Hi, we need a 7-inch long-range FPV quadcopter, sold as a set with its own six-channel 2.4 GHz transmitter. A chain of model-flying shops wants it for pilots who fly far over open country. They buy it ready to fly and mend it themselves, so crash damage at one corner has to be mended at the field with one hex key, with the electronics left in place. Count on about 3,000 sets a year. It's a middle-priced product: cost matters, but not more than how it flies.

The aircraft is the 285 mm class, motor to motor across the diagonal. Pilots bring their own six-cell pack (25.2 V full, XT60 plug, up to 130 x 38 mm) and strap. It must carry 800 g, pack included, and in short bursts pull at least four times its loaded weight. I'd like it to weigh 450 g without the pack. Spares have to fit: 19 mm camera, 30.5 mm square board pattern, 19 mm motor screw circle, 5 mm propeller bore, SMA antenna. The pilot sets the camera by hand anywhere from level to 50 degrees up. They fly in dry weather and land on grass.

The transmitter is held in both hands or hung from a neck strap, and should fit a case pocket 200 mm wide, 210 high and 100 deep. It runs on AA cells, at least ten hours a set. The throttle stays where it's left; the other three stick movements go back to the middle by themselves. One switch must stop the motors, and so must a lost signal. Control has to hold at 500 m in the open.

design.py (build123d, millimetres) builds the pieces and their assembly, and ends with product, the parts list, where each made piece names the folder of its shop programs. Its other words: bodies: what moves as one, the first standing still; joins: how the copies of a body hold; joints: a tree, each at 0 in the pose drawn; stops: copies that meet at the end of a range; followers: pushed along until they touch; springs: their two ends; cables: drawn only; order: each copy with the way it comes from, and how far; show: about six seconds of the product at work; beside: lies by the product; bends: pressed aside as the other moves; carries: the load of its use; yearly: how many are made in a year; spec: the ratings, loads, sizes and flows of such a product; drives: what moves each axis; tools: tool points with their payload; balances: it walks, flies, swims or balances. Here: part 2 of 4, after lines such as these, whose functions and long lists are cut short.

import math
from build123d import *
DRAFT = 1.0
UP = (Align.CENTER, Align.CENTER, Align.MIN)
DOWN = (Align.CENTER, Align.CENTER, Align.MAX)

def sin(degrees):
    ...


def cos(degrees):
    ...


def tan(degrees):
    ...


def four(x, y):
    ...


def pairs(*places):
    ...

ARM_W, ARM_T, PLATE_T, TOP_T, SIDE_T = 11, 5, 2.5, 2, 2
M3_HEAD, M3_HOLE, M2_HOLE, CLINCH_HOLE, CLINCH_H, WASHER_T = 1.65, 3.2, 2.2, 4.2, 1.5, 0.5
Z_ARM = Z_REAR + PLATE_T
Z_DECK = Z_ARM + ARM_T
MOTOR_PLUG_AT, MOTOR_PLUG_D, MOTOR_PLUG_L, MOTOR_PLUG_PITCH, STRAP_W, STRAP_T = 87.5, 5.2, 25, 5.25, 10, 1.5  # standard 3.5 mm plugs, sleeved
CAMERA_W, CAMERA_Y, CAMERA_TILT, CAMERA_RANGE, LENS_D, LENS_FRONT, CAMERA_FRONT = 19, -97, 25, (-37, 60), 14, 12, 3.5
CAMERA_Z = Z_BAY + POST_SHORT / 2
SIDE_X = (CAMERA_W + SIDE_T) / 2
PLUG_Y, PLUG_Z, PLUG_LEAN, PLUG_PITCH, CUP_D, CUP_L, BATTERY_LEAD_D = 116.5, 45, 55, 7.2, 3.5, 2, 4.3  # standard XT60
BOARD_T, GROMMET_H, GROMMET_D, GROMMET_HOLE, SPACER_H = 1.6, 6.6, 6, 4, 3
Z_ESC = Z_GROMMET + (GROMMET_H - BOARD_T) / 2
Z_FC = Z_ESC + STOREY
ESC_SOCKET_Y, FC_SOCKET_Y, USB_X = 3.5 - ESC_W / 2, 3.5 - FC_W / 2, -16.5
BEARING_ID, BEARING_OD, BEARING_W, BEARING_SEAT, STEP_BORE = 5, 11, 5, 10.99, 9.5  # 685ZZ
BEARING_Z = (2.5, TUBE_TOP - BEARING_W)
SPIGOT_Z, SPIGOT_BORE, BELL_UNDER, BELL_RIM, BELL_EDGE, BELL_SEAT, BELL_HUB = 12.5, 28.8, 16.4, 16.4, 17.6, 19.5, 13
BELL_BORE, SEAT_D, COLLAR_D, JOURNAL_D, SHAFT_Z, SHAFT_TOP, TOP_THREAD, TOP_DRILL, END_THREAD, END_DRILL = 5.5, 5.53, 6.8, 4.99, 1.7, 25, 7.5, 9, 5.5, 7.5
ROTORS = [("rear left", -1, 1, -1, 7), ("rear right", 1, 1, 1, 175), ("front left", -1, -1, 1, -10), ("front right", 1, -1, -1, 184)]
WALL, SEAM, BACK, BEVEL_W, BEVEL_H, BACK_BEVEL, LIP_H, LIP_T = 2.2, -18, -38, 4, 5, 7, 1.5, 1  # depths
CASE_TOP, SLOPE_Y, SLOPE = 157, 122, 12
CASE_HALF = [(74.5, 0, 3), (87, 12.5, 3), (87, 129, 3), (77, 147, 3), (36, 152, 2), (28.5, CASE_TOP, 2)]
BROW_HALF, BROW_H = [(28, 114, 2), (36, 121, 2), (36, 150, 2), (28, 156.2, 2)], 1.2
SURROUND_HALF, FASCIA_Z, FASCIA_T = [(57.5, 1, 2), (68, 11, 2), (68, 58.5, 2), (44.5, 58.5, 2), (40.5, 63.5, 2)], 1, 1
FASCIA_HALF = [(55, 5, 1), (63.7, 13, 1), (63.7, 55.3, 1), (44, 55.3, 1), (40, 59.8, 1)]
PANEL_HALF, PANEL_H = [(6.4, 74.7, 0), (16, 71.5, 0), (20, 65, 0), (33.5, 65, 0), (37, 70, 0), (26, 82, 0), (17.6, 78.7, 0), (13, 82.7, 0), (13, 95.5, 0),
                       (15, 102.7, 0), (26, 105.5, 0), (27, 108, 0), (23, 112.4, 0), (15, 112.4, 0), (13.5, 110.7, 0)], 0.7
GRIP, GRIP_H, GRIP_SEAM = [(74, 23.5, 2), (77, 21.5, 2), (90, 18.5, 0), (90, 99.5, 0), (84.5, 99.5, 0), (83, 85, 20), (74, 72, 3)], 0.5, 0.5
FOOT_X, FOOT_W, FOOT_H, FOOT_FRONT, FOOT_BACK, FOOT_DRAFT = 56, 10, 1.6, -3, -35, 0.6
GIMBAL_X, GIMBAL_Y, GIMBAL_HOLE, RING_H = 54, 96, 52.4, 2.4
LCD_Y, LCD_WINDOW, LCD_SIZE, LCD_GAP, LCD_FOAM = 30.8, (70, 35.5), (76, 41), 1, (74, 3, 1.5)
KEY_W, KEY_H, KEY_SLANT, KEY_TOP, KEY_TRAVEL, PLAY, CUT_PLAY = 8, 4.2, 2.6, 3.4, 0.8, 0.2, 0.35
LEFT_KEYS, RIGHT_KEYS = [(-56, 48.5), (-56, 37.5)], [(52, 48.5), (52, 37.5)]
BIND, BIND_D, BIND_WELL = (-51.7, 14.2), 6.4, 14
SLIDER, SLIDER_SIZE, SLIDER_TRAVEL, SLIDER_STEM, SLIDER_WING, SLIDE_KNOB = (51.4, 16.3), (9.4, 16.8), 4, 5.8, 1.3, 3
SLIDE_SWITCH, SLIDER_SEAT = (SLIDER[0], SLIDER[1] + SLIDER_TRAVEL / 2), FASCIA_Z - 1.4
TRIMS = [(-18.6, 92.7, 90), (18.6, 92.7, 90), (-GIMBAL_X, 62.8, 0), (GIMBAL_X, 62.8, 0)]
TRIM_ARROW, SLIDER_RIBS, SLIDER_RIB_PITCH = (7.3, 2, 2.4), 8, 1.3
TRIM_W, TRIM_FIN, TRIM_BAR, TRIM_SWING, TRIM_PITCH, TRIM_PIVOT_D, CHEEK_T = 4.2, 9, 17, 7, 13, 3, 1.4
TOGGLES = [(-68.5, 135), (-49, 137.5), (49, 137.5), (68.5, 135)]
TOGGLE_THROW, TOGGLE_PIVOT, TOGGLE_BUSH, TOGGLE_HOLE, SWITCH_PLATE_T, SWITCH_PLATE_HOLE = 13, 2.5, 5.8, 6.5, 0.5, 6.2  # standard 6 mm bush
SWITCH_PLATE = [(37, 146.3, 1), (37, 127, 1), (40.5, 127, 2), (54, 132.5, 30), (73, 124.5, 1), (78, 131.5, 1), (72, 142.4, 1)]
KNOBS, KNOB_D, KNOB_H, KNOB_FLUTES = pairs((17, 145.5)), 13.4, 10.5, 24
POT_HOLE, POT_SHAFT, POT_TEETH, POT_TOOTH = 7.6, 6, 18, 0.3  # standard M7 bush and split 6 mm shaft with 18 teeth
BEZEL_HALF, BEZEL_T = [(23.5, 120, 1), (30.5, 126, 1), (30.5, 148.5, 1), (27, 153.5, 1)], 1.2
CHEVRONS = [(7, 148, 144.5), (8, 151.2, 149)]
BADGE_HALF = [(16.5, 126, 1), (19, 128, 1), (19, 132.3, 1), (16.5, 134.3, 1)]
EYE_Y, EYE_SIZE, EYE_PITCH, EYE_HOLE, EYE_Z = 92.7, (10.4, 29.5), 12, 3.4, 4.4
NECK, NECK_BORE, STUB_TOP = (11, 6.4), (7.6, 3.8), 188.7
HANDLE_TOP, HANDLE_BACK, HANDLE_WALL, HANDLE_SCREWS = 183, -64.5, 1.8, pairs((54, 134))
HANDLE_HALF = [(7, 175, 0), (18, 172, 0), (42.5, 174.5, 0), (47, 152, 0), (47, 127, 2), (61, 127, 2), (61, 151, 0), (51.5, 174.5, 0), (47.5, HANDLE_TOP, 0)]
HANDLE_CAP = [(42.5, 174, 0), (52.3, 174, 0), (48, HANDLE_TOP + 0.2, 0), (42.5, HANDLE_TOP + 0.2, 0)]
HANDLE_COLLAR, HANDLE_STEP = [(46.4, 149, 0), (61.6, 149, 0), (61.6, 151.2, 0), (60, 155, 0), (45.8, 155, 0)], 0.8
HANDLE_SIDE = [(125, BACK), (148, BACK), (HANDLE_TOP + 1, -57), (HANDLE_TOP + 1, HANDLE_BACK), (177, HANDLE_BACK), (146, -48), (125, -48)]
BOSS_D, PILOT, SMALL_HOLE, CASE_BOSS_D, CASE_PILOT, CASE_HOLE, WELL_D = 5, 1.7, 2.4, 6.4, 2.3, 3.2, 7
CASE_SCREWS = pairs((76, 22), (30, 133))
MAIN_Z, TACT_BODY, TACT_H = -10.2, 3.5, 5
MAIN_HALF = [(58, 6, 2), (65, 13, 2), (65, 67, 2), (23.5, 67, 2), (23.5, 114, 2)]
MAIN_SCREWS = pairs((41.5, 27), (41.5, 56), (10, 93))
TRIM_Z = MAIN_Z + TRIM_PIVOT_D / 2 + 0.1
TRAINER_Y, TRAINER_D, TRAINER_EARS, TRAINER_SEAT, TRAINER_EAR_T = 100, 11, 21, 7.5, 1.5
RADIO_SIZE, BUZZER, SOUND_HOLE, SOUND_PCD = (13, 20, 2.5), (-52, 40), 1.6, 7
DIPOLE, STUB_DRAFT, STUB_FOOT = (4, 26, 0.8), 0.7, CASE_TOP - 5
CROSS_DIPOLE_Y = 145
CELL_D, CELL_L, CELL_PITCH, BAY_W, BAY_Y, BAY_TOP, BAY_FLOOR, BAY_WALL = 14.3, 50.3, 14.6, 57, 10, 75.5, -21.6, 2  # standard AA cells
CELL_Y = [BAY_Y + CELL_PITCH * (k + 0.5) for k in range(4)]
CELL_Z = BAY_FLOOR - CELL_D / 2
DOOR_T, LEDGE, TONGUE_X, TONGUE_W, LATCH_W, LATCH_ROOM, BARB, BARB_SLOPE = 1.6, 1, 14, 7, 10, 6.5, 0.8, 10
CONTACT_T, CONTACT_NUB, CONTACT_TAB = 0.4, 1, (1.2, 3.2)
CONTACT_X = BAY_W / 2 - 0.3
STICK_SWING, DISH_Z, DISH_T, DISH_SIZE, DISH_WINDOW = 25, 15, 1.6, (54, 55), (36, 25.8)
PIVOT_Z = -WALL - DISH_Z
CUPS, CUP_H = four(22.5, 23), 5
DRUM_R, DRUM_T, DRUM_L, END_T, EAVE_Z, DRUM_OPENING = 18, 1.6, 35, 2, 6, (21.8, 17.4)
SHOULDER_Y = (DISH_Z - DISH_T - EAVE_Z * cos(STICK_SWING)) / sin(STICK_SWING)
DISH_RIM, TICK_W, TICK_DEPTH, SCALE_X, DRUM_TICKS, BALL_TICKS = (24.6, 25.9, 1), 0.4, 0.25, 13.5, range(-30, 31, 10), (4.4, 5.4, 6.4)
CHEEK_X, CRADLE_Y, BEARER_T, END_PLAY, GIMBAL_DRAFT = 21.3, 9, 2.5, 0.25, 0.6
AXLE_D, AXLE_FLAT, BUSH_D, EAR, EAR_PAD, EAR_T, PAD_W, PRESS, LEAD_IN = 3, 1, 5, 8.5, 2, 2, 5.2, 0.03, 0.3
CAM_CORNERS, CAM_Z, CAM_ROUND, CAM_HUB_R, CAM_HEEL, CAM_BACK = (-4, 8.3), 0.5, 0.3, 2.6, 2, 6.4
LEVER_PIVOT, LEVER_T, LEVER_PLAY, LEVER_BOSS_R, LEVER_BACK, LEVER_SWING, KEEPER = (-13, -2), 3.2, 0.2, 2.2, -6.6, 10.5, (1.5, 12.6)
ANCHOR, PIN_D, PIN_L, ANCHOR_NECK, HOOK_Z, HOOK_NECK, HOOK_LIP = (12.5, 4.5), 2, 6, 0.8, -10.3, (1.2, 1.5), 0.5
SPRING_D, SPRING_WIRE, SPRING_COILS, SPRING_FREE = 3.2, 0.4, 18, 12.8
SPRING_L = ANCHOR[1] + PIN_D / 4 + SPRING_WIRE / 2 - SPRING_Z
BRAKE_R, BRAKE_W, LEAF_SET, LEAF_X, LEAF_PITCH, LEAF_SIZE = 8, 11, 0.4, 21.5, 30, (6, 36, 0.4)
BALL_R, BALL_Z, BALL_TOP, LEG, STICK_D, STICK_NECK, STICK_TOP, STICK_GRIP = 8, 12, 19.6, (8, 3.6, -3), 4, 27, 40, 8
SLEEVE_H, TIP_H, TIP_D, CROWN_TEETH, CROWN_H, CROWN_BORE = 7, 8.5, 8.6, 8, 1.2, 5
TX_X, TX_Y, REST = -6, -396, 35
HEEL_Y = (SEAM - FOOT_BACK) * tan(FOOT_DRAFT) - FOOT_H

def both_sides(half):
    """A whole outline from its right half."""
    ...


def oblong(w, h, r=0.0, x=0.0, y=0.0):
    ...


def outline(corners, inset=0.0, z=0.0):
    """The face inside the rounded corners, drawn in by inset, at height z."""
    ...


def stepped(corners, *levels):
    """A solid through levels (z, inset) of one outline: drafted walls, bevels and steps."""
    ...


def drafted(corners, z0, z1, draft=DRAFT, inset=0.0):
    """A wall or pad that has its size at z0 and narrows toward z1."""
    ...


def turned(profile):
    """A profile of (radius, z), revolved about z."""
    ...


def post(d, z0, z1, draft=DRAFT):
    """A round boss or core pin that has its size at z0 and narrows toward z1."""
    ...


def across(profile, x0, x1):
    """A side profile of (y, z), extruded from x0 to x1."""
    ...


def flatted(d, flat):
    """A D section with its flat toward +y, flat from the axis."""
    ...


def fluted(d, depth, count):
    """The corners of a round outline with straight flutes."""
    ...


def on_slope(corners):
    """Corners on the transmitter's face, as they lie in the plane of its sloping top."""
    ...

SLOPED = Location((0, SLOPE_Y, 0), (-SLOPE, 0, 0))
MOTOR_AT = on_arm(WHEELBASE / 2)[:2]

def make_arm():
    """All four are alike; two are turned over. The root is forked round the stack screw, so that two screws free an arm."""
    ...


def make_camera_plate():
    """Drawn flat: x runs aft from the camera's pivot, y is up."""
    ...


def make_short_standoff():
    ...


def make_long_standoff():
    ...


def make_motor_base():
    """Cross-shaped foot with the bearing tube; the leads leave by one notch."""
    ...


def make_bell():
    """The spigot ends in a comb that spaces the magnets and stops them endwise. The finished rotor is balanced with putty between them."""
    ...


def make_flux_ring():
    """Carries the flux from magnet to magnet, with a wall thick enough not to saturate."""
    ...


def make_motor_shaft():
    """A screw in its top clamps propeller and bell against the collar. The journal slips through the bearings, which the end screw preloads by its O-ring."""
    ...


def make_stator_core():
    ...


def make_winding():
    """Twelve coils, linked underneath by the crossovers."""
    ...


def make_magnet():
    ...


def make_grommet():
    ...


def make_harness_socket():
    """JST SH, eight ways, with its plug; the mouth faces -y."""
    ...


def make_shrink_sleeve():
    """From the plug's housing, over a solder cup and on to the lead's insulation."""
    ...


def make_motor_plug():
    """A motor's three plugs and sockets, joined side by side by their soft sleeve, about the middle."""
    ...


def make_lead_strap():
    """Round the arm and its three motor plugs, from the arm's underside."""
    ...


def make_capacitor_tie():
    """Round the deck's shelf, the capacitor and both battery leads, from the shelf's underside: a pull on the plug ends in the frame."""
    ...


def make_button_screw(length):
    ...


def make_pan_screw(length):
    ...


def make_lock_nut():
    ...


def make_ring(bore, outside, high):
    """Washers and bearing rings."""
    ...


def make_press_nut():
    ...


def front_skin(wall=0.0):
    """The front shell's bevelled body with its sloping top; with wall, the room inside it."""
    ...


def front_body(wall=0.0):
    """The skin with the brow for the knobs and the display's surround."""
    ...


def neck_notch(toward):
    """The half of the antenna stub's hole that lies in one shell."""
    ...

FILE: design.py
def feet(end):
    """The halves of the two feet that lie on one shell, from the seam to end."""
    return [drafted(oblong(FOOT_W, FOOT_H + 5, 0.8, x, (5 - FOOT_H) / 2), SEAM, end, FOOT_DRAFT) for x in (-FOOT_X, FOOT_X)]


def slider_track(grow=0.0):
    """The recess under the fascia in which the power slider's wings run, or with grow the wall round it."""
    track = oblong(SLIDER_SIZE[0] + 2 * (SLIDER_WING + PLAY), SLIDER_SIZE[1] + SLIDER_TRAVEL + 2 * PLAY, 1.5, *SLIDE_SWITCH)
    return drafted(track, SLIDER_SEAT - 0.05 - grow, FASCIA_Z + 0.5, -DRAFT, -grow)


def key_outline(slant):
    return [(x + slant * math.copysign(KEY_SLANT / 2, y), y, 0.6) for x, y in four(KEY_W / 2, KEY_H / 2)]


def key_holes(grow):
    with BuildSketch() as holes:
        for places, slant in ((LEFT_KEYS, -1), (RIGHT_KEYS, 1)):
            with Locations(*places):
                add(outline(key_outline(slant), -grow))
    return holes.sketch


def arrow(start, length, width, z):
    """A triangle sunk in the face at z, pointing along x."""
    return drafted([(start, -width / 2, 0), (start + length, 0, 0), (start, width / 2, 0)], z, z - 0.3, 20)


GIMBAL_CENTRES = pairs((GIMBAL_X, GIMBAL_Y))
GIMBAL_SCREWS = [(x + dx, y + dy) for x, y in GIMBAL_CENTRES for dx, dy in CUPS]
EYE_SCREWS = [(0, EYE_Y + side * EYE_PITCH / 2) for side in (-1, 1)]
TRIM_PLACES = [Location((x, y, 0), (0, 0, turn)) for x, y, turn in TRIMS]


def make_front_shell():
    with BuildPart() as cheek:  # bears one pivot of a trim rocker
        add(drafted(oblong(6.6, CHEEK_T + 0.2, 0, 0, TRIM_W / 2 + 0.1 + CHEEK_T / 2 + 0.1), -1.5, MAIN_Z, 0.6))
        with BuildSketch(Plane.XZ):
            with Locations((0, TRIM_Z - 2)):
                SlotCenterToCenter(4, TRIM_PIVOT_D + 0.1, rotation=90)
        extrude(amount=-6, mode=Mode.SUBTRACT)
    with BuildPart() as shell:
        add(front_body())
        for side in (-1, 1):  # palm grips, each with a seam round it
            grip = [(side * x, y, r) for x, y, r in GRIP]
            add(drafted(grip, SEAM + 3, 2, -DRAFT, -GRIP_SEAM / 2) - front_skin(GRIP_SEAM), mode=Mode.SUBTRACT)
            add(front_skin(-GRIP_H) & drafted(grip, SEAM, 2))
        with Locations(*GIMBAL_CENTRES):  # gimbal rings, each with a brow
            add(turned([(0, -6), (32.4, -6), (30.2, 0.3), (28.4, RING_H), (0, RING_H)]))
            with Locations((0, 2.5)):
                add(turned([(0, -5), (31.6, -5), (30.2, 0.2), (29.2, 1), (0, 1)]))
        add(drafted(both_sides(PANEL_HALF), -0.3, PANEL_H, 25))
        add(feet(FOOT_FRONT))
        add(front_body(WALL), mode=Mode.SUBTRACT)
        add(slider_track(1.5))
        add(stepped(both_sides(CASE_HALF), (SEAM - 1, WALL - LIP_T - 0.1), (SEAM + LIP_H + 0.2, WALL - LIP_T - 0.05)), mode=Mode.SUBTRACT)
        add(neck_notch(1), mode=Mode.SUBTRACT)
        # gimbal seats and openings
        with Locations(*GIMBAL_CENTRES):
            add(drafted(oblong(DISH_SIZE[0] + 0.8, DISH_SIZE[1] + 0.8, 4.8), -6, -WALL), mode=Mode.SUBTRACT)
            add(turned([(0, -3), (GIMBAL_HOLE / 2, -3), (GIMBAL_HOLE / 2, -1), (GIMBAL_HOLE / 2 + 0.2, 1.2), (27.4, RING_H), (0, RING_H)]), mode=Mode.SUBTRACT)
        # display recess, with the bind button's guard
        extrude(outline(both_sides(FASCIA_HALF), -CUT_PLAY, FASCIA_Z), 2, dir=(0, 0, 1), mode=Mode.SUBTRACT)
        add(slider_track(), mode=Mode.SUBTRACT)
        with Locations(BIND):
            add(turned([(BIND_WELL / 2 - 1.4, FASCIA_Z), (BIND_WELL / 2, FASCIA_Z), (BIND_WELL / 2 - 0.1, 2.6), (BIND_WELL / 2 - 1.1, 2.6)]))
            with PolarLocations(4.6, 3, 30):
                add(drafted(oblong(3.4, 1.2), FASCIA_Z, 2))
        # bosses
        for places, d, pilot, top, end, floor in ((GIMBAL_SCREWS, BOSS_D, PILOT, -1.8, -WALL - CUP_H, -1.6), (MAIN_SCREWS, BOSS_D + 0.2, PILOT, -1, MAIN_Z, -3),
                                                  (CASE_SCREWS[:2], CASE_BOSS_D, CASE_PILOT, -1.8, SEAM, -5), (CASE_SCREWS[2:], CASE_BOSS_D, CASE_PILOT, -2.6, SEAM, -5)):
            with Locations(*places):
                add(post(d, top, end, 0.6))
                add(post(pilot + 0.1, end, floor, 0.6), mode=Mode.SUBTRACT)
        for place in TRIM_PLACES:
            with Locations(place):
                with PolarLocations(0, 2):
                    add(cheek.part)
                    add(arrow(*TRIM_ARROW, 0), mode=Mode.SUBTRACT)
        # openings for the display, keys, trims, switches, knobs and the strap eye's screws
        with BuildSketch(Plane.XY.offset(3)):
            with Locations((0, LCD_Y)):
                RectangleRounded(LCD_WINDOW[0] - 2, LCD_WINDOW[1] - 2, 1)
            add(key_holes(PLAY))
            with Locations(BIND):
                Circle(BIND_D / 2 + PLAY)
            with Locations(SLIDE_SWITCH):
                Rectangle(SLIDER_STEM + 2 * PLAY, SLIDER_STEM + SLIDER_TRAVEL + 2 * PLAY)
            with Locations(*TRIM_PLACES):
                Rectangle(TRIM_FIN / cos(TRIM_SWING) - 2 * TRIM_Z * tan(TRIM_SWING), TRIM_W + 2 * PLAY)  # its ends stop the rocker
            with Locations(*EYE_SCREWS):
                Circle(SMALL_HOLE / 2)
        extrude(amount=-3 - WALL, mode=Mode.SUBTRACT)
        for places, d, height in ((TOGGLES, TOGGLE_HOLE, 0), (KNOBS, POT_HOLE, BROW_H)):
            with Locations(*[(x, y + (height - WALL / 2) * sin(SLOPE), -12) for x, y in places]):
                Cylinder(d / 2, 14, align=UP, mode=Mode.SUBTRACT)
    return shell.part


def rear_body(wall=0.0):
    lean = (SEAM - BACK - BACK_BEVEL) * tan(DRAFT)
    return stepped(both_sides(CASE_HALF), (SEAM + (wall > 0) * (LIP_H + 1), wall - (wall > 0) * (LIP_H + 1) * tan(DRAFT)),
                   (BACK + BACK_BEVEL + 0.4 * wall, wall + lean), (BACK + wall, BACK_BEVEL + lean + 0.4 * wall))


def battery_bay(grow=0.0):
    """The cells' room, or with grow the walls round it."""
    bay = oblong(BAY_W, BAY_TOP - BAY_Y, 0.5, 0, (BAY_Y + BAY_TOP) / 2)
    return drafted(bay, BACK + (1 if grow else -1), BAY_FLOOR + 0.8 * grow, 0.6, -grow)


def door_notches():
    """Where the door's tongues and its latch reach under the back wall."""
    places = [(x, BAY_Y - 1.5, TONGUE_W + 1) for x in (-TONGUE_X, TONGUE_X)] + [(0, BAY_TOP + 1.5, LATCH_W + 1)]
    return [drafted(oblong(w + 0.6, 4, 0, x, y), BAY_FLOOR + 3, BACK + WALL) for x, y, w in places]


# Each contact: side of the bay, and the middle of its cell or pair of cells
LINKS = [(1, (CELL_Y[0] + CELL_Y[1]) / 2), (-1, (CELL_Y[1] + CELL_Y[2]) / 2), (1, (CELL_Y[2] + CELL_Y[3]) / 2)]
TERMINALS = [(-1, CELL_Y[0]), (-1, CELL_Y[3])]


def make_rear_shell():
    with BuildPart() as shell:
        add(rear_body())
        add(feet(FOOT_BACK))
        add(stepped(both_sides(CASE_HALF), (SEAM, WALL - LIP_T), (SEAM + LIP_H, WALL - LIP_T + 0.05)))
        add(rear_body(WALL), mode=Mode.SUBTRACT)
        add(neck_notch(-1), mode=Mode.SUBTRACT)
        with Locations((0, CASE_TOP - 2, SEAM)):
            Box(NECK[0] + 2 * PLAY, 8, LIP_H, align=UP, mode=Mode.SUBTRACT)
        # battery bay, with the door's ledge and the contacts' slots
        add(battery_bay(BAY_WALL))
        add(battery_bay(), mode=Mode.SUBTRACT)
        with Locations((0, (BAY_Y + BAY_TOP) / 2, BACK)):
            Box(BAY_W + 2 * LEDGE, BAY_TOP - BAY_Y, DOOR_T, align=UP, mode=Mode.SUBTRACT)
        with Locations(*[(0, (a + b) / 2) for a, b in zip(CELL_Y, CELL_Y[1:])]):
            add(drafted(oblong(30, 2), BAY_FLOOR + 0.5, BAY_FLOOR - 2.8, 6))
        with Locations(*pairs((TONGUE_X, CELL_Y[-1] + CELL_PITCH / 2 + LATCH_ROOM / 2 + 0.5))):  # ribs keep the last cell off the latch
            add(drafted(oblong(1.6, LATCH_ROOM + 1.4), BAY_FLOOR + 0.5, CELL_Z - 3, 0.6))
        add(door_notches(), mode=Mode.SUBTRACT)
        add(drafted(oblong(LATCH_W, 8, 2, 0, BAY_TOP), BACK, BACK + 1, 20), mode=Mode.SUBTRACT)  # for a fingernail at the latch
        with Locations(*[(side * (CONTACT_X - CONTACT_TAB[0] / 2), y, BAY_FLOOR) for side, y in LINKS + TERMINALS]):
            Box(CONTACT_TAB[0] - 0.04, CONTACT_TAB[1] - 0.04, 3, align=UP, mode=Mode.SUBTRACT)
        # screw wells, the trainer socket's seat, the buzzer's and the handle's holes
        with Locations(*CASE_SCREWS):
            add(post(WELL_D + 3.6, BACK + 1, SEAM))
            add(post(WELL_D, BACK, SEAM - 2), mode=Mode.SUBTRACT)
            with Locations((0, 0, SEAM)):
                Cylinder(CASE_HOLE / 2, 2, align=DOWN, mode=Mode.SUBTRACT)
        with Locations((0, TRAINER_Y)):
            with Locations((0, 0, BACK)):
                Cylinder(TRAINER_D / 2 + PLAY, WALL, align=UP, mode=Mode.SUBTRACT)
            with GridLocations(TRAINER_EARS, 0, 2, 1):
                add(post(BOSS_D, BACK + 1, BACK + TRAINER_SEAT))
                add(post(PILOT + 0.1, BACK + TRAINER_SEAT, BACK + 1.6, 0.6), mode=Mode.SUBTRACT)
        with Locations((*BUZZER, BACK)):
            Cylinder(SOUND_HOLE / 2, WALL, align=UP, mode=Mode.SUBTRACT)
            with PolarLocations(SOUND_PCD / 2, 6):
                Cylinder(SOUND_HOLE / 2, WALL, align=UP, mode=Mode.SUBTRACT)
        with Locations(*[(x, y, BACK) for x, y in HANDLE_SCREWS]):
            Cylinder(CASE_HOLE / 2, WALL, align=UP, mode=Mode.SUBTRACT)
    return shell.part


def latch_profile():
    """The door's U spring: down into the bay, back to the surface, with a barb under the wall. The barb slopes, so that its tip clears the wall while bent."""
    y, root = BAY_TOP - LATCH_ROOM, BACK + WALL + 0.15
    tip = root + (LATCH_ROOM + BARB - 5.6) * tan(BARB_SLOPE)
    return [(y + 0.4, BACK), (y + 1.2, BACK), (y + 2, BACK + 11.8), (y + 3.6, BACK + 11.8), (y + 4.4, BACK), (y + 5.6, BACK), (y + 5.6, root),
            (BAY_TOP + BARB, tip), (BAY_TOP + BARB, tip + 0.6), (y + 5.3, BACK + 7), (y + 4.7, BACK + 13), (y + 0.9, BACK + 13), (y, BACK + 1)]


def make_battery_door():
    inner = BACK + WALL + 0.1
    with BuildPart() as door:
        with BuildSketch(Plane.XY.offset(BACK)):
            with Locations((0, (BAY_Y + BAY_TOP) / 2)):
                RectangleRounded(BAY_W + 2 * LEDGE - 2 * PLAY, BAY_TOP - BAY_Y - 2 * PLAY, 0.5)
            with Locations((0, BAY_TOP)):
                Rectangle(LATCH_W + 3, 2 * (LATCH_ROOM - 0.8), mode=Mode.SUBTRACT)
        extrude(amount=DOOR_T)
        add(across(latch_profile(), -LATCH_W, LATCH_W) & drafted(oblong(LATCH_W, 30, 0, 0, BAY_TOP), BACK, BACK + 14))
        for x in (-TONGUE_X, TONGUE_X):
            add(across([(BAY_Y + PLAY, BACK + 1), (BAY_Y + 2, BACK + 1), (BAY_Y + 1.9, inner + 1.2), (BAY_Y - 1.3, inner + 1.2), (BAY_Y - 1.3, inner + 0.3),
                        (BAY_Y - 0.5, inner), (BAY_Y + PLAY, inner)], x - TONGUE_W / 2, x + TONGUE_W / 2))
    return door.part


def handle_body(wall=0.0):
    """The handle's outside; with wall, the channel that is open to its back."""
    front = [(y, z - 1.2 * wall) for y, z in HANDLE_SIDE[:3]]
    side = front + [(front[-1][0], HANDLE_BACK - 1), (front[0][0], HANDLE_BACK - 1)] if wall else HANDLE_SIDE
    return drafted(both_sides(HANDLE_HALF), HANDLE_BACK - bool(wall) / 2, BACK + 1, 0.6, wall) & across(side, -70, 70)


def make_handle():
    with BuildPart() as handle:
        add(handle_body())
        # the bar lies a step below the legs, each of which has a raised cap at its top and a collar at its foot
        add(drafted(oblong(2 * HANDLE_CAP[0][0] + 0.6, 1.6, 0, 0, HANDLE_TOP + 0.2), HANDLE_BACK, BACK, -0.6), mode=Mode.SUBTRACT)
        raised = across([(y, min(z + HANDLE_STEP, BACK) if k < 3 else z) for k, (y, z) in enumerate(HANDLE_SIDE)], -70, 70)
        for side in (-1, 1):
            for band in (HANDLE_CAP, HANDLE_COLLAR):
                add(drafted([(side * x, y, r) for x, y, r in band], HANDLE_BACK, BACK + 1, 0.6) & raised)
        add(handle_body(HANDLE_WALL), mode=Mode.SUBTRACT)
        with Locations(*HANDLE_SCREWS):
            add(post(CASE_BOSS_D, BACK - 1, HANDLE_SIDE[-1][1]))
            add(post(CASE_PILOT + 0.1, BACK, BACK - 8.3, 0.6), mode=Mode.SUBTRACT)
    return handle.part


def stub_core():
    """The antenna's room in the stub, which is drawn about the seam."""
    return Location((0, 0, 0), (-90, 0, 0)) * drafted(oblong(*NECK_BORE, 1.5), STUB_FOOT, STUB_TOP - 4, STUB_DRAFT)


def make_antenna_stub():
    foot = CASE_TOP + 0.1
    with BuildPart() as stub:
        add(stepped(both_sides([(7.7, foot + 1, 0), (5.8, STUB_TOP - 2.7, 0), (0.8, STUB_TOP, 0)]), (-5, 1.3), (-3.5, 0.15), (0, 0), (3.5, 0.15), (5, 1.3)))
        for corners, depth in ((both_sides([(7.9, foot + 1, 0), (7.5, foot + 7, 0), (5, foot + 8.5, 0)]), 5.8), (oblong(35, 2.2, 0.5, 0, foot + 1.1), 6.5),
                               (oblong(NECK[0], 5, 0, 0, CASE_TOP - 1.5), NECK[1] / 2), (oblong(NECK[0] + 5, 1.8, 0, 0, CASE_TOP - WALL - 1.1), 2.8)):
            lean = depth * tan(DRAFT)
            add(stepped(corners, (-depth, lean), (0, 0), (depth, lean)))
        add(stub_core(), mode=Mode.SUBTRACT)
    return stub.part


def make_fascia():
    with BuildPart() as fascia:
        with BuildSketch():
            add(outline(both_sides(FASCIA_HALF)))
            with Locations((0, LCD_Y)):
                RectangleRounded(LCD_WINDOW[0] + 2 * CUT_PLAY, LCD_WINDOW[1] + 2 * CUT_PLAY, 1, mode=Mode.SUBTRACT)
            add(key_holes(2 * PLAY), mode=Mode.SUBTRACT)
            with Locations(BIND):
                Circle(BIND_WELL / 2 + CUT_PLAY, mode=Mode.SUBTRACT)
            with Locations(SLIDE_SWITCH):
                RectangleRounded(SLIDER_SIZE[0] + 2 * CUT_PLAY, SLIDER_SIZE[1] + SLIDER_TRAVEL + 2 * CUT_PLAY, 1, mode=Mode.SUBTRACT)
        extrude(amount=FASCIA_T)
    return fascia.part


def make_display_window():
    with BuildPart() as window:
        with BuildSketch():
            RectangleRounded(*LCD_WINDOW, 1)
        extrude(amount=FASCIA_T)
    return window.part


def make_switch_plate():
    """The right one, in the slope's plane; the left one is turned over."""
    with BuildPart() as plate:
        with BuildSketch():
            add(outline(on_slope(SWITCH_PLATE)))
            with Locations(*on_slope(TOGGLES[2:])):
                Circle(SWITCH_PLATE_HOLE / 2, mode=Mode.SUBTRACT)
        extrude(amount=SWITCH_PLATE_T)
    return plate.part


def make_knob_bezel():
    badge = on_slope(both_sides(BADGE_HALF))
    with BuildPart() as bezel:
        add(stepped(on_slope(both_sides(BEZEL_HALF)), (0, 0), (BEZEL_T / 2, 0.02), (BEZEL_T, 0.6)))
        add(stepped(badge, (0.5, -2.4), (BEZEL_T + 0.8, -1.2)))
        add(stepped(badge, (0, 0), (BEZEL_T + 0.8, -0.3)), mode=Mode.SUBTRACT)
        with Locations(*on_slope(KNOBS)):
            add(turned([(KNOB_D / 2 + 0.3, 0.5), (KNOB_D / 2 + 1.5, 0.5), (KNOB_D / 2 + 1.3, BEZEL_T + 0.8), (KNOB_D / 2 + 0.4, BEZEL_T + 0.8)]))
            Cylinder(3.6, BEZEL_T, align=UP, mode=Mode.SUBTRACT)
        for x, ends, apex in CHEVRONS:  # between the knobs
            add(drafted(on_slope([(x, ends - 0.6, 0), (x, ends + 0.6, 0), (0, apex + 0.6, 0), (-x, ends + 0.6, 0), (-x, ends - 0.6, 0), (0, apex - 0.6, 0)]),
                        BEZEL_T - 0.1, BEZEL_T + 0.4, 20))
    return bezel.part


def make_knob():
    with BuildPart() as knob:
        add(post(KNOB_D, 0, 2.8))
        add(drafted(fluted(KNOB_D - 0.4, 0.4, KNOB_FLUTES), 2, KNOB_H - 0.8))
        add(turned([(0, 5), (KNOB_D / 2 - 1, 5), (KNOB_D / 2 - 1, KNOB_H - 0.5), (KNOB_D / 2 - 1.5, KNOB_H), (0, KNOB_H)]))
        add(post(10.9, 0, 2), mode=Mode.SUBTRACT)
        add(drafted(fluted(POT_SHAFT, POT_TOOTH, POT_TEETH), 2, KNOB_H - 2, 0.6), mode=Mode.SUBTRACT)  # its taper pinches the split shaft
        with Locations((0, 3.5, KNOB_H)):  # pointer
            Box(1, 3, 0.3, align=DOWN, mode=Mode.SUBTRACT)
    return knob.part


def make_strap_eye():
    with BuildPart() as eye:
        add(stepped(oblong(*EYE_SIZE, 0.8), (0, 0), (1.2, 0.05), (1.8, 0.6)))
        add(across([(-11, 1), (-8, 5.6), (-3.5, 7.8), (3.5, 7.8), (8, 5.6), (11, 1)], -4, 4) & drafted(oblong(5.2, 30), 0.5, 8, 2))
        add(stepped(oblong(EYE_SIZE[0] - 1.4, 13, 0.5), (1.7, 0), (2.5, 0.9)))  # shoulders beside the eye
        with Locations(*[(x, y, 1.8) for x, y in pairs(*[(EYE_SIZE[0] / 2, 10 + 1.5 * k) for k in range(3)])]):
            Box(EYE_SIZE[0] / 2 - 0.4, 0.7, 0.3, align=DOWN, mode=Mode.SUBTRACT)
        with BuildSketch(Plane.YZ):
            with Locations((0, EYE_Z)):
                Circle(EYE_HOLE / 2)
        extrude(amount=4, both=True, mode=Mode.SUBTRACT)
        with GridLocations(0, EYE_PITCH, 1, 2):
            add(post(PILOT + 0.2, 0, 4.4, 2), mode=Mode.SUBTRACT)
    return eye.part


# ---------------------------------------------------------------- keys

KEY_SEAT = FASCIA_Z - WALL
TACT_TOP = MAIN_Z + TACT_H


def key(cap, top):
    """A cap with a flange behind the shell, and a fork that presses the switch and stops on its body."""
    stop = MAIN_Z + TACT_BODY + KEY_TRAVEL
    with BuildPart() as part:
        add(stepped(cap, (KEY_SEAT, 0), (top - 0.4, 0.08), (top, 0.45)))
        add(drafted(cap, KEY_SEAT, KEY_SEAT - 1, inset=-0.9))
        add(drafted(oblong(6.6, 1.8), KEY_SEAT - 0.5, stop))
        with Locations((0, 0, TACT_TOP)):
            Box(3.8, 3, 2, align=DOWN, mode=Mode.SUBTRACT)
    return part.part


def make_left_key():
    return key(key_outline(-1), KEY_TOP)


def make_right_key():
    return key(key_outline(1), KEY_TOP)


def make_bind_button():
    return key(oblong(BIND_D, BIND_D, BIND_D / 2 - 0.01), FASCIA_Z + FASCIA_T)


def make_power_slider():
    """Its wings are captive under the fascia; the switch's knob stands loosely in its stem."""
    seat, top = SLIDER_SEAT, FASCIA_Z + 2.2
    with BuildPart() as slider:
        add(drafted(oblong(*SLIDER_SIZE, 0.8), seat, top))
        add(drafted(oblong(SLIDER_SIZE[0] + 2 * SLIDER_WING, SLIDER_SIZE[1] - 4, 0.5), seat, FASCIA_Z - PLAY))
        with GridLocations(0, SLIDER_RIB_PITCH, 1, SLIDER_RIBS):
            add(drafted(oblong(SLIDER_SIZE[0] - 0.8, 0.9, 0, 0, -2.8), top - 0.1, top + 0.4, 15))
        add(drafted(oblong(SLIDER_SIZE[0] - 0.6, 5, 0.5, 0, 5), top - 0.1, top + 1.2, 20))
        add(arrow(4, 2, 3, top + 1.2).rotate(Axis.Z, 90), mode=Mode.SUBTRACT)
        add(drafted(oblong(SLIDER_STEM, SLIDER_STEM), seat, TACT_TOP + 0.5, 0.6))
        with GridLocations(0, 10.4, 1, 2):
            add(drafted(oblong(6.4, 3.4, 0.5), seat, top - 1.5), mode=Mode.SUBTRACT)
        add(drafted(oblong(SLIDE_KNOB + PLAY, SLIDE_KNOB + PLAY), 0.3, TACT_TOP, -0.6), mode=Mode.SUBTRACT)
    return slider.part


def make_trim_rocker():
    """Drawn flat about its pivot: x along it, y toward the face."""
    under, top = TACT_TOP - TRIM_Z, 3 - TRIM_Z
    over = (-WALL - TRIM_Z - PLAY - TRIM_BAR / 2 * sin(TRIM_SWING)) / cos(TRIM_SWING)  # the bar's end stays clear of the shell
    half = [(TRIM_PIVOT_D / 2, 0, 0), (2, under, 0), (TRIM_BAR / 2, under, 0.4), (TRIM_BAR / 2, over, 0), (TRIM_FIN / 2, over, 0), (TRIM_FIN / 2, top - 1.6, 0.4),
            (3.2, top - 1.2, 0), (2.6, top - 1.6, 0), (1.4, top - 1, 0), (0.9, top, 0.3)]
    with BuildPart() as rocker:
        with BuildSketch():
            add(outline(both_sides(half)))
        extrude(amount=TRIM_W / 2, both=True)
        Cylinder(TRIM_PIVOT_D / 2, TRIM_W + 2 * CHEEK_T + 0.2)
    return rocker.part


# ---------------------------------------------------------------- gimbal

def bearer(x0, y0, y1, top, bottom):
    """A hanging wall from x0 outward, BEARER_T thick at the pivot's height."""
    lean = top * tan(GIMBAL_DRAFT)
    return drafted(oblong(BEARER_T, y1 - y0, 0, x0 + math.copysign(BEARER_T / 2, x0), (y0 + y1) / 2), top, bottom, GIMBAL_DRAFT, -lean)


def pads(x, top):
    """Ribs outside the bearers: one for the potentiometer's screw, one that lengthens the pivot pin's seat."""
    return [bearer(side * (x + EAR_PAD), y - PAD_W / 2, y + PAD_W / 2, top, -3) for side, y in ((1, EAR), (-1, 0))]


def running(x, top):
    """How far a moving member may reach toward the bearer at x: both are drafted, and come closest at the member's top."""
    return x - top * tan(GIMBAL_DRAFT) - END_PLAY


def side_holes(side, inner, reach):
    """The holes in one bearer, from inner to reach along x: the potentiometer's on side 1, the pins' on side -1."""
    holes = [(0, 0, BUSH_D + 0.05), (EAR, 0, PILOT)] if side > 0 else [(0, 0, AXLE_D - PRESS), (*LEVER_PIVOT, PIN_D - PRESS), (*ANCHOR, PIN_D - PRESS)]
    return [Solid.make_cylinder(d / 2, reach - inner, Plane((side * inner, y, z), z_dir=(side, 0, 0))) for y, z, d in holes]


def axle_hole(side, inner, face, reach):
    """The moving member's hole on that side, with a lead-in at its face: round to run on the pivot pin, flatted and tight on the potentiometer's shaft."""
    r, flat = (AXLE_D - PRESS if side > 0 else AXLE_D + 0.1) / 2, AXLE_FLAT - PRESS
    with BuildPart() as hole:
        with Locations(Location((0, 0, 0), (0, 90 * side, 0))):
            add(turned([(0, inner), (r, inner), (r, face - LEAD_IN), (r + LEAD_IN, face), (r + LEAD_IN, reach), (0, reach)]))
        if side > 0:
            with BuildSketch(Plane.XZ):
                Polygon((0, flat), (face - 2 * LEAD_IN, flat), (face + 1 - 2 * LEAD_IN, flat + 1), (0, flat + 1), align=None)
            extrude(amount=AXLE_D, both=True, mode=Mode.SUBTRACT)
    return hole.part


def cam_wall(face, thick, top):
    """The drafted slice in which a centring cam lies, on side -1."""
    return drafted(oblong(thick, 30, 0, thick / 2 - face, 0), top, -CAM_HUB_R - 1, GIMBAL_DRAFT)


def centring_cam(face, thick, top, back):
    """Two shoulders beside the hub of the axle; the far one's heel slopes up to back."""
    near, far = CAM_CORNERS
    with BuildPart() as cam:
        with BuildSketch(Plane.YZ.offset(-face)):
            add(outline([(near - top * tan(GIMBAL_DRAFT), top, 0), (near, CAM_Z, CAM_ROUND), (far, CAM_Z, CAM_ROUND), (far, CAM_Z + CAM_HEEL, 0), (back, top, 0)]))
            Circle(CAM_HUB_R)
            Rectangle(2 * CAM_HUB_R, CAM_HUB_R, align=(Align.CENTER, Align.MIN))
        extrude(amount=thick)
        add(cam_wall(face, thick, top), mode=Mode.INTERSECT)
    return cam.part


QUARTER = Location((0, 0, 0), (0, 0, 90))
DRUM_FACE, LEG_FACE = running(CHEEK_X, EAVE_Z), running(CRADLE_Y, BALL_Z)

def make_gimbal_frame():
    under, (rim_in, rim_out, rim_h) = DISH_Z - DISH_T, DISH_RIM
    with BuildPart() as frame:
        add(drafted(oblong(*DISH_SIZE, 4.5), DISH_Z, under))
        add(turned([(rim_in - 0.4, DISH_Z), (rim_out, DISH_Z), (rim_out - 0.1, DISH_Z + rim_h), (rim_in, DISH_Z + rim_h)]))  # centres the dish in the shell
        add(stepped(oblong(*DISH_WINDOW, 0.5), (under, 0), (under + 0.6, 0), (DISH_Z, -0.5)), mode=Mode.SUBTRACT)
        for side in (-1, 1):  # centre ticks
            with Locations((0, side * 18.5, DISH_Z)):
                Box(1, 6.5, 0.3, align=DOWN, mode=Mode.SUBTRACT)
        add(bearer(CHEEK_X, -LEAF_PITCH / 2, LEAF_PITCH / 2, under + 0.5, -5))
        add(pads(CHEEK_X, under + 0.5))
        add(bearer(-CHEEK_X, -16.5, 16.5, under + 0.5, -8.5))
        with Locations(*[(LEAF_X, side * LEAF_PITCH / 2) for side in (-1, 1)]):
            add(post(BOSS_D + 0.2, under + 0.5, LEAF_SET - BRAKE_R, GIMBAL_DRAFT))
            add(post(PILOT + 0.1, LEAF_SET - BRAKE_R, 9, GIMBAL_DRAFT), mode=Mode.SUBTRACT)
        with Locations(*CUPS):
            add(post(BOSS_D + 3.4, under + 0.5, DISH_Z - CUP_H - DISH_T))
            add(post(BOSS_D + 0.4, DISH_Z, DISH_Z - CUP_H), mode=Mode.SUBTRACT)
            with Locations((0, 0, DISH_Z - CUP_H)):
                Cylinder(SMALL_HOLE / 2, DISH_T, align=DOWN, mode=Mode.SUBTRACT)
        for side in (-1, 1):
            add(side_holes(side, CHEEK_X - 0.5, 30), mode=Mode.SUBTRACT)
    return frame.part


def drum_barrel(radius, half_length):
    return Solid.make_cylinder(radius, 2 * half_length, Plane.YZ.offset(-half_length))


def make_gimbal_drum():
    """Turns about x in the frame and bears the stick's ball about y."""
    end, (keeper_t, keeper_y) = DRUM_L / 2, KEEPER
    with BuildPart() as brake:
        with BuildSketch(Plane.YZ.offset(end - 1)):
            Circle(BRAKE_R)
            Rectangle(2 * BRAKE_R, EAVE_Z, align=(Align.CENTER, Align.MIN))
        extrude(amount=DRUM_FACE - end + 1)
        add(drafted(oblong(2 * DRUM_FACE, BRAKE_W), EAVE_Z, -BRAKE_R - 1, GIMBAL_DRAFT), mode=Mode.INTERSECT)
    with BuildPart() as scales:
        with BuildSketch():
            with Locations(*pairs((SCALE_X, 0))):
                Rectangle(TICK_W, 2 * DRUM_R * sin(DRUM_TICKS[-1] + 5))
            with Locations(*pairs(*[(SCALE_X + 1, DRUM_R * sin(angle)) for angle in DRUM_TICKS])):
                Rectangle(2, TICK_W)
        extrude(amount=DRUM_R + 1)
        add(drum_barrel(DRUM_R - TICK_DEPTH, end), mode=Mode.SUBTRACT)
    with BuildPart() as drum:
        add(drum_barrel(DRUM_R, end + 0.2) & drafted(oblong(DRUM_L, 50), EAVE_Z, DRUM_R + 1))
        add(scales.part, mode=Mode.SUBTRACT)
        add(drum_barrel(DRUM_R - DRUM_T, end) & drafted(oblong(DRUM_L - 2 * END_T, 50), EAVE_Z - 1, DRUM_R, GIMBAL_DRAFT), mode=Mode.SUBTRACT)
        for side in (-1, 1):  # end walls, whose shoulders stop on the dish
            shape = across([(SHOULDER_Y, EAVE_Z), (SHOULDER_Y - 0.2, 3.5), (12, -8.5), (-12, -8.5), (0.2 - SHOULDER_Y, 3.5), (-SHOULDER_Y, EAVE_Z)], -end - 1, end + 1)
            add(shape & drafted(oblong(END_T, 50, 0, side * (end - END_T / 2), 0), EAVE_Z, -9, GIMBAL_DRAFT))
        # the ball's bearers, and a rib that keeps its lever on the pin
        keeper = oblong(keeper_t, end - 1 - keeper_y, 0, LEVER_T + 2 * LEVER_PLAY + keeper_t / 2 - CRADLE_Y, -(end - 1 + keeper_y) / 2)
        for wall in (bearer(CRADLE_Y, -end + 1, end - 1, DRUM_R, -5), *pads(CRADLE_Y, DRUM_R), bearer(-CRADLE_Y, -end + 1, end - 1, DRUM_R, -8.3),
                     drafted(keeper, DRUM_R, LEVER_PIVOT[1] - LEVER_BOSS_R, GIMBAL_DRAFT, -DRUM_R * tan(GIMBAL_DRAFT))):
            add(QUARTER * wall & drum_barrel(DRUM_R - 0.5, end))
        # centring cam at one end, friction drum at the other, each cored
        add(centring_cam(DRUM_FACE, DRUM_FACE - end + 1, EAVE_Z, CAM_CORNERS[1] + 0.1))
        add(brake.part)
        for x, y, length in ((-end - 1, sum(CAM_CORNERS) / 2, 9), (end + 1, 0, BRAKE_W - 3)):
            add(drafted(oblong(2, length, 0.5, x, y), EAVE_Z, 3.1), mode=Mode.SUBTRACT)
        add(drafted(oblong(1.2, BRAKE_W + 1, 0, end + 0.4, 0), -BRAKE_R, -3.1), mode=Mode.SUBTRACT)
        with BuildSketch(Plane.XY.offset(EAVE_Z)):
            SlotOverall(*DRUM_OPENING)
        extrude(amount=DRUM_R, mode=Mode.SUBTRACT)
        for side in (-1, 1):
            add(axle_hole(side, end - END_T - 0.5, DRUM_FACE, 30), mode=Mode.SUBTRACT)
            add([QUARTER * hole for hole in side_holes(side, CRADLE_Y - 0.5, 30)], mode=Mode.SUBTRACT)
    return drum.part


def make_stick_ball():
    """A hollow dome on two legs, one of which ends in the centring cam."""
    (leg_w, leg_t, leg_z), rim = LEG, BALL_Z - 1.5
    with BuildPart() as scale:
        with BuildSketch(Plane.XY.offset(BALL_Z)):
            with Locations(*pairs((BALL_TICKS[1], 0))):
                Rectangle(BALL_TICKS[2] - BALL_TICKS[0], TICK_W)
            with Locations(*pairs(*[(x, 0) for x in BALL_TICKS])):
                Rectangle(TICK_W, 2)
        extrude(amount=BALL_R)
        with Locations((0, 0, BALL_Z)):
            Sphere(BALL_R - TICK_DEPTH, mode=Mode.SUBTRACT)
    with BuildPart() as ball:
        with Locations((0, 0, BALL_Z)):
            Sphere(BALL_R, arc_size1=0, align=None)
            Cylinder(BALL_R, BALL_Z - rim, align=DOWN)
            Sphere(BALL_R - DRUM_T, arc_size1=0, align=None, mode=Mode.SUBTRACT)
            Cylinder(BALL_R - DRUM_T, BALL_Z - rim, align=DOWN, mode=Mode.SUBTRACT)
        add(post(STICK_D + 2 * DRUM_T, BALL_Z + 7, rim))
        split(bisect_by=Plane.XY.offset(BALL_TOP), keep=Keep.BOTTOM)
        add(scale.part, mode=Mode.SUBTRACT)
        add(drafted(oblong(leg_w, leg_t, 0, 0, LEG_FACE - leg_t / 2), BALL_Z, leg_z, GIMBAL_DRAFT))
        add(QUARTER * centring_cam(LEG_FACE, leg_t, BALL_Z, CAM_BACK))
        for side in (-1, 1):  # the legs run on up into the dome
            root = drafted(oblong(2 * CAM_BACK, leg_t, 0, 0, side * (LEG_FACE - leg_t / 2)), BALL_Z, BALL_TOP, -GIMBAL_DRAFT)
            add(root & Solid.make_sphere(BALL_R - 0.5, Plane.XY.offset(BALL_Z)))
            add(QUARTER * axle_hole(side, 4.5, LEG_FACE, 12), mode=Mode.SUBTRACT)
        with Locations((0, 0, BALL_TOP)):
            Cylinder((STICK_D - PRESS) / 2, STICK_GRIP, align=DOWN, mode=Mode.SUBTRACT)
    return ball.part


def make_centring_lever():
    """Drawn flat about the gimbal's axis. It straddles the cam's hub and lies against both corners; the spring's loop slips over the lip into the notch."""
    (x, y), hook, (neck_w, neck_h) = LEVER_PIVOT, ANCHOR[0], HOOK_NECK
    gap, lip = CAM_HUB_R + 0.4, HOOK_Z - HOOK_LIP
    top = [(x - LEVER_BOSS_R, CAM_Z, 2), (-gap, CAM_Z, 0.2), (-gap, -gap, gap - 0.2), (gap, -gap, gap - 0.2), (gap, CAM_Z, 0.2), (CAM_CORNERS[1] + 1, CAM_Z, 0.6)]
    neck = [(hook - 2.6, HOOK_Z + neck_h, 0.5), (hook + 2, HOOK_Z + neck_h, 0.3), (hook + 2, lip, 0.3), (hook + 0.7, lip, 0.2), (hook + 0.6, HOOK_Z, 0.2),
            (hook - 0.6, HOOK_Z, 0.2), (hook - 0.7, lip, 0.2)]
    with BuildPart() as lever:
        with BuildSketch():
            add(outline(top + neck + [(7, lip, 1.5), (3.5, LEVER_BACK, 3), (-4, LEVER_BACK, 3), (x - LEVER_BOSS_R, y - LEVER_BOSS_R, 2)]))
            with Locations(LEVER_PIVOT):
                Circle(PIN_D / 2 + 0.05, mode=Mode.SUBTRACT)
        extrude(amount=LEVER_T)
        with Locations((hook + 1, HOOK_Z, 0), (hook + 1, HOOK_Z, LEVER_T)):
            Box(4, 6, LEVER_T - neck_w, mode=Mode.SUBTRACT)
    return lever.part


def make_centring_spring():
    """A plain tube from loop to loop."""
    return make_ring(SPRING_D - 2 * SPRING_WIRE, SPRING_D, SPRING_L)


def make_friction_leaf():
    with BuildPart() as leaf:
        with BuildSketch():
            RectangleRounded(*LEAF_SIZE[:2], 1)
            with GridLocations(0, LEAF_PITCH, 1, 2):
                Circle(SMALL_HOLE / 2, mode=Mode.SUBTRACT)
        extrude(amount=LEAF_SIZE[2])
    return leaf.part


STICK_FOOT, STICK_END = BALL_TOP - STICK_GRIP, 0.5
STICK_PROFILE = [(STICK_D / 2 - STICK_END, STICK_FOOT), (STICK_D / 2, STICK_FOOT + STICK_END), (STICK_D / 2, STICK_TOP - STICK_END), (STICK_D / 2 - STICK_END, STICK_TOP)]
SLEEVE_PROFILE = [(2.6, 0), (3.8, 2), (3.8, SLEEVE_H - 0.3), (3.5, SLEEVE_H)]
TIP_PROFILE = [(TIP_D / 2 - 0.8, 0), (TIP_D / 2, 0.8), (TIP_D / 2, TIP_H - 1.8), (TIP_D / 2 - 0.4, TIP_H)]


def make_stick():
    """Knurled at its foot and threaded M4 at its top, where the sleeve locks the tip as a jam nut."""
    with BuildPart() as stick:
        add(turned([(0, STICK_FOOT), *STICK_PROFILE, (0, STICK_TOP)]))
    return stick.part


def make_lock_sleeve():
    with BuildPart() as sleeve:
        add(turned([(STICK_D / 2, 0), *SLEEVE_PROFILE, (STICK_D / 2, SLEEVE_H)]))
    return sleeve.part


def make_stick_tip():
    with BuildPart() as tip:
        add(turned([(STICK_D / 2, 0), *TIP_PROFILE, (CROWN_BORE / 2, TIP_H), (CROWN_BORE / 2, TIP_H - CROWN_H), (STICK_D / 2, TIP_H - CROWN_H)]))
        with Locations((0, 0, TIP_H)):
            with PolarLocations(0, CROWN_TEETH // 2, 0, 180):
                Box(TIP_D + 2, 1, CROWN_H, align=DOWN, mode=Mode.SUBTRACT)
    return tip.part


# ---------------------------------------------------------------- transmitter board and bought units

def make_main_board():
    with BuildPart() as board:
        with BuildSketch():
            add(outline(both_sides(MAIN_HALF)))
            with Locations(*MAIN_SCREWS):
                Circle(SMALL_HOLE / 2, mode=Mode.SUBTRACT)
        extrude(amount=BOARD_T)
    return board.part


def make_block(w, h, high):
    """Plain bought bodies: the display, its foam, switch bodies and modules."""
    with BuildPart() as block:
        Box(w, h, high, align=UP)
    return block.part


def make_tact_plunger():
    with BuildPart() as plunger:
        add(post(3.4, TACT_BODY, TACT_H, 3))
    return plunger.part


def make_slide_switch():
    with BuildPart() as switch:
        Box(7, 14, TACT_H, align=UP)
        with Locations((0, 0, TACT_H)):
            Box(SLIDE_KNOB + 0.1, SLIDE_KNOB + SLIDER_TRAVEL, 2, align=DOWN, mode=Mode.SUBTRACT)
    return switch.part


def make_wire_socket(ways):
    """JST GH with its plug, standing on the board."""
    with BuildPart() as socket:
        Box(1.25 * ways + 3.25, 4.25, 4, align=UP)
        Box(1.25 * ways + 1.25, 3, 5.7, align=UP)
    return socket.part


def make_trainer_socket():
    with BuildPart() as socket:
        add(turned([(0, 6), (3.6, 6), (3.6, 1), (4.6, 1), (4.6, 0), (TRAINER_D / 2, 0), (TRAINER_D / 2, 3), (6.8, 3), (6.8, 10), (0, 10)]))
        with BuildSketch(Plane.XY.offset(TRAINER_SEAT)):
            SlotCenterToCenter(TRAINER_EARS, BOSS_D + 1)
            with GridLocations(TRAINER_EARS, 0, 2, 1):
                Circle(SMALL_HOLE / 2, mode=Mode.SUBTRACT)
        extrude(amount=TRAINER_EAR_T)
    return socket.part


def make_gimbal_pot():
    """From its mounting face, the shaft toward -z, the ear toward +x."""
    with BuildPart() as pot:
        Box(10, 9.6, 4.2, align=UP)
        with Locations((EAR / 2 + 2, 0, EAR_PAD)):
            Box(EAR + 0.6, 4.6, EAR_T, align=UP)
        Cylinder(BUSH_D / 2, 2, align=DOWN)
        Cylinder(AXLE_D / 2 + 0.02, 4, mode=Mode.SUBTRACT)
        with Locations((EAR, 0, 0)):
            Cylinder(SMALL_HOLE / 2, 5, align=UP, mode=Mode.SUBTRACT)
    return pot.part


def make_gimbal_pot_shaft():
    with BuildPart() as shaft:
        Cylinder(AXLE_D / 2, 4)
        extrude(flatted(AXLE_D, AXLE_FLAT), -6.3)
    return shaft.part


def make_knob_pot():
    """From the shell's inner face."""
    with BuildPart() as pot:
        Box(9.6, 11, 7, align=DOWN)
        Cylinder(3.5, WALL + BEZEL_T + 2, align=UP)
        Cylinder(3.02, WALL + BEZEL_T + 2, align=UP, mode=Mode.SUBTRACT)
    return pot.part


def make_knob_pot_shaft():
    top = WALL + BEZEL_T + 0.4 + KNOB_H - 2
    with BuildPart() as shaft:
        Cylinder(POT_SHAFT / 2, WALL + BEZEL_T + 2.2, align=UP)
        extrude(outline(fluted(POT_SHAFT, POT_TOOTH, POT_TEETH), z=WALL), top - WALL, dir=(0, 0, 1))
        with Locations((0, 0, top)):
            Box(POT_SHAFT, 1, 6, align=DOWN, mode=Mode.SUBTRACT)
    return shaft.part


def make_toggle_body():
    """From the shell's outer face."""
    with BuildPart() as body:
        with Locations((0, 0, -WALL)):
            Box(8, 12.6, 9.5, align=DOWN)
            Cylinder(3, WALL + TOGGLE_BUSH, align=UP)
        with Locations(*[(0, y, -WALL - 9.5) for y in (-4.7, 0, 4.7)]):
            Box(2, 0.8, 4, align=DOWN)
        with Locations((0, 0, TOGGLE_PIVOT - 2.1)):
            Cylinder(2.1, TOGGLE_BUSH, align=UP, mode=Mode.SUBTRACT)
    return body.part


def make_toggle_lever(length):
    """About its ball; the round stem flattens into a paddle."""
    with BuildPart() as lever:
        Sphere(2.05)
        Cylinder(1.3, length / 2, align=UP)
        with BuildSketch(Plane.XY.offset(5)):
            RectangleRounded(2.8, 2.7, 1)
        with BuildSketch(Plane.XY.offset(length)):
            RectangleRounded(4.8, 2, 0.6)
        loft(ruled=True)
    return lever.part


def make_dowel(d, length):
    with BuildPart() as pin:
        Cylinder(d / 2, length, align=UP)
        chamfer(pin.edges().filter_by(GeomType.CIRCLE), d / 10)
    return pin.part


def make_anchor_pin():
    """The spring's loop hangs in its neck."""
    with BuildPart() as pin:
        add(make_dowel(PIN_D, PIN_L))
        with Locations((0, 0, PIN_L - 2 * ANCHOR_NECK)):
            add(make_ring(PIN_D / 2, PIN_D + 1, ANCHOR_NECK), mode=Mode.SUBTRACT)
    return pin.part


def make_cell():
    with BuildPart() as cell:
        add(turned([(0, 0), (6.75, 0), (CELL_D / 2, 0.5), (CELL_D / 2, 48.6), (6.75, 49.1), (2.55, 49.1), (2.55, CELL_L), (0, CELL_L)]))
    return cell.part


def contact(nubs, springs):
    """A plate against the bay's end wall, z toward the cells, with a tab through the floor."""
    spring = 2 * (CONTACT_X - CONTACT_T) - CELL_L - CONTACT_NUB  # a conical coil, 9 long when free, drawn as a plain cone
    with BuildPart() as plate:
        Box(11 + CELL_PITCH * (len(nubs + springs) - 1), CELL_D - 3, CONTACT_T, align=UP)
        with Locations((0, CELL_D / 2 + 0.5, 0)):
            Box(CONTACT_TAB[1], 6, CONTACT_TAB[0], align=UP)
        for x in nubs:
            with Locations((x, 0, CONTACT_T)):
                Cone(2.8, 2, CONTACT_NUB, align=UP)
        for x in springs:
            with Locations((x, 0, CONTACT_T)):
                add(turned([(3.6, 0), (4.2, 0), (2.6, spring), (2, spring)]))
    return plate.part


def make_link_contact(side):
    return contact([side * CELL_PITCH / 2], [-side * CELL_PITCH / 2])


def make_plus_contact():
    return contact([0], [])


def make_minus_contact():
    return contact([], [0])


# ---------------------------------------------------------------- where everything sits

def at(x=0.0, y=0.0, z=0.0, turn=0.0):
    return Location((x, y, z), (0, 0, turn))


def facing(origin, x_dir, z_dir):
    return Location(Plane(origin, x_dir, z_dir))


def point(place, x=0.0, y=0.0, z=0.0):
    return [round(v, 4) for v in (place * Location((x, y, z))).position]


def way(place, x=0.0, y=0.0, z=0.0):
    return [round(b - a, 5) for a, b in zip(place.position, (place * Location((x, y, z))).position)]


WORLD, OVER = Location(), Location((0, 0, 0), (180, 0, 0))
HEADINGS = [math.degrees(math.atan2(sy * MOTOR_AT[1], sx * MOTOR_AT[0])) for _, sx, sy, _, _ in ROTORS]
MOTORS = [at(sx * MOTOR_AT[0], sy * MOTOR_AT[1], Z_DECK, heading) for (_, sx, sy, _, _), heading in zip(ROTORS, HEADINGS)]
ARMS = [at(0, 0, Z_ARM if sx == sy else Z_DECK, 90 - 90 * sx) * (WORLD if sx == sy else OVER) for _, sx, sy, _, _ in ROTORS]
STRAPS = [at(0, 0, Z_ARM, heading) * at(MOTOR_PLUG_AT) for heading in HEADINGS]
MOTOR_PLUGS = [at(0, 0, Z_DECK, heading) * Location((MOTOR_PLUG_AT, 0, MOTOR_PLUG_D / 2), (0, 90, 0)) for heading in HEADINGS]
PROPS = [at(sx * MOTOR_AT[0], sy * MOTOR_AT[1], Z_DECK + BELL_SEAT, angle) for _, sx, sy, _, angle in ROTORS]
CAMERA = Location((0, CAMERA_Y, CAMERA_Z), (-CAMERA_TILT, 0, 0))
CAMERA_PIVOTS = [CAMERA * Location((side * (SIDE_X + SIDE_T / 2), 0, 0), (0, 90 * side, 0)) for side in (-1, 1)]
PLUG = Location((0, PLUG_Y, PLUG_Z), (PLUG_LEAN - 90, 0, 0))
ESC_SOCKET, FC_SOCKET = Location((0, ESC_SOCKET_Y, Z_ESC), (0, 180, 0)), at(0, FC_SOCKET_Y, Z_FC + BOARD_T)
O_RING_GAP = BEARING_Z[0] - SHAFT_Z

TX = Location((TX_X, TX_Y, -HEEL_Y * sin(REST) - FOOT_BACK * cos(REST)), (REST, 0, 0))
FRAMES = [TX * at(-GIMBAL_X, GIMBAL_Y, PIVOT_Z), TX * at(GIMBAL_X, GIMBAL_Y, PIVOT_Z, 180)]
DRUMS = [FRAMES[0] * Location((0, 0, 0), (-STICK_SWING, 0, 0)), FRAMES[1]]
# Each stick axis: its joint, the body that bears it, its bearers' place and distance, the place of what turns
AXES = [("throttle", "frame", FRAMES[0], CHEEK_X, DRUMS[0]), ("yaw", "throttle drum", DRUMS[0] * QUARTER, CRADLE_Y, DRUMS[0] * QUARTER),
        ("pitch", "frame", FRAMES[1], CHEEK_X, DRUMS[1]), ("roll", "pitch drum", DRUMS[1] * QUARTER, CRADLE_Y, DRUMS[1] * QUARTER)]
SPRUNG = AXES[1:]
SPRING_X = LEVER_PLAY + LEVER_T / 2


def on_bearer(place, x, y=0.0, z=0.0):
    return place * facing((x, y, z), (0, 1, 0), (1, 0, 0))


POTS = [on_bearer(place, d + BEARER_T + 0.03) for _, _, place, d, _ in AXES]
TOGGLE_PLACES = [TX * SLOPED * at(x, y) for x, y in on_slope(TOGGLES)]
LEVER_PLACES = [place * Location((0, 0, TOGGLE_PIVOT), (-TOGGLE_THROW, 0, 0)) for place in TOGGLE_PLACES]
KNOB_PLACES = [TX * SLOPED * at(x, y, BROW_H) for x, y in on_slope(KNOBS)]
TRIM_PIVOTS = [TX * place * Location((0, 0, TRIM_Z), (90, 0, 0)) for place in TRIM_PLACES]
KEYS = LEFT_KEYS + RIGHT_KEYS + [BIND]
TACTS = KEYS + [(x + side * TRIM_PITCH / 2 * cos(turn), y + side * TRIM_PITCH / 2 * sin(turn)) for x, y, turn in TRIMS for side in (-1, 1)]
BOARD_BACK = MAIN_Z - BOARD_T
CONTACTS = [TX * facing((side * CONTACT_X, y, CELL_Z), (0, -side, 0), (-side, 0, 0)) for side, y in LINKS + TERMINALS]
DIPOLES = [TX * Location((0, STUB_FOOT, SEAM - NECK_BORE[1] / 2), (STUB_DRAFT, 0, 0)) * at(0, DIPOLE[1] / 2 + 4), TX * at(0, CROSS_DIPOLE_Y, BACK + WALL, 90)]
CELL_END = CONTACT_X - CONTACT_T - CONTACT_NUB


def behind(x, y, z):
    """On the transmitter, facing its back."""
    return TX * at(x, y, z) * OVER


if __name__ == "__main__":
    arm, camera_plate, short_standoff, long_standoff, strap = make_arm(), make_camera_plate(), make_short_standoff(), make_long_standoff(), make_lead_strap()
    motor_plug = make_motor_plug()
    screw_8, screw_12, screw_32, end_screw = (make_button_screw(length) for length in (8, 12, 32, 5))
    spacer, capacitor_tie, shrink_sleeve = make_ring(M3_HOLE, GROMMET_D, SPACER_H), make_capacitor_tie(), make_shrink_sleeve()
    press_nut, stack_nut, grommet, pan_screw, harness_socket = make_press_nut(), make_lock_nut(), make_grommet(), make_pan_screw(5), make_harness_socket()
    base, bell, flux_ring, shaft, core, winding, magnet = (make_motor_base(), make_bell(), make_flux_ring(), make_motor_shaft(), make_stator_core(),
                                                           make_winding(), make_magnet())
    inner_ring, outer_ring, washer = make_ring(BEARING_ID, 6.9, BEARING_W), make_ring(7.3, BEARING_OD, BEARING_W), make_ring(M3_HOLE, 7, WASHER_T)
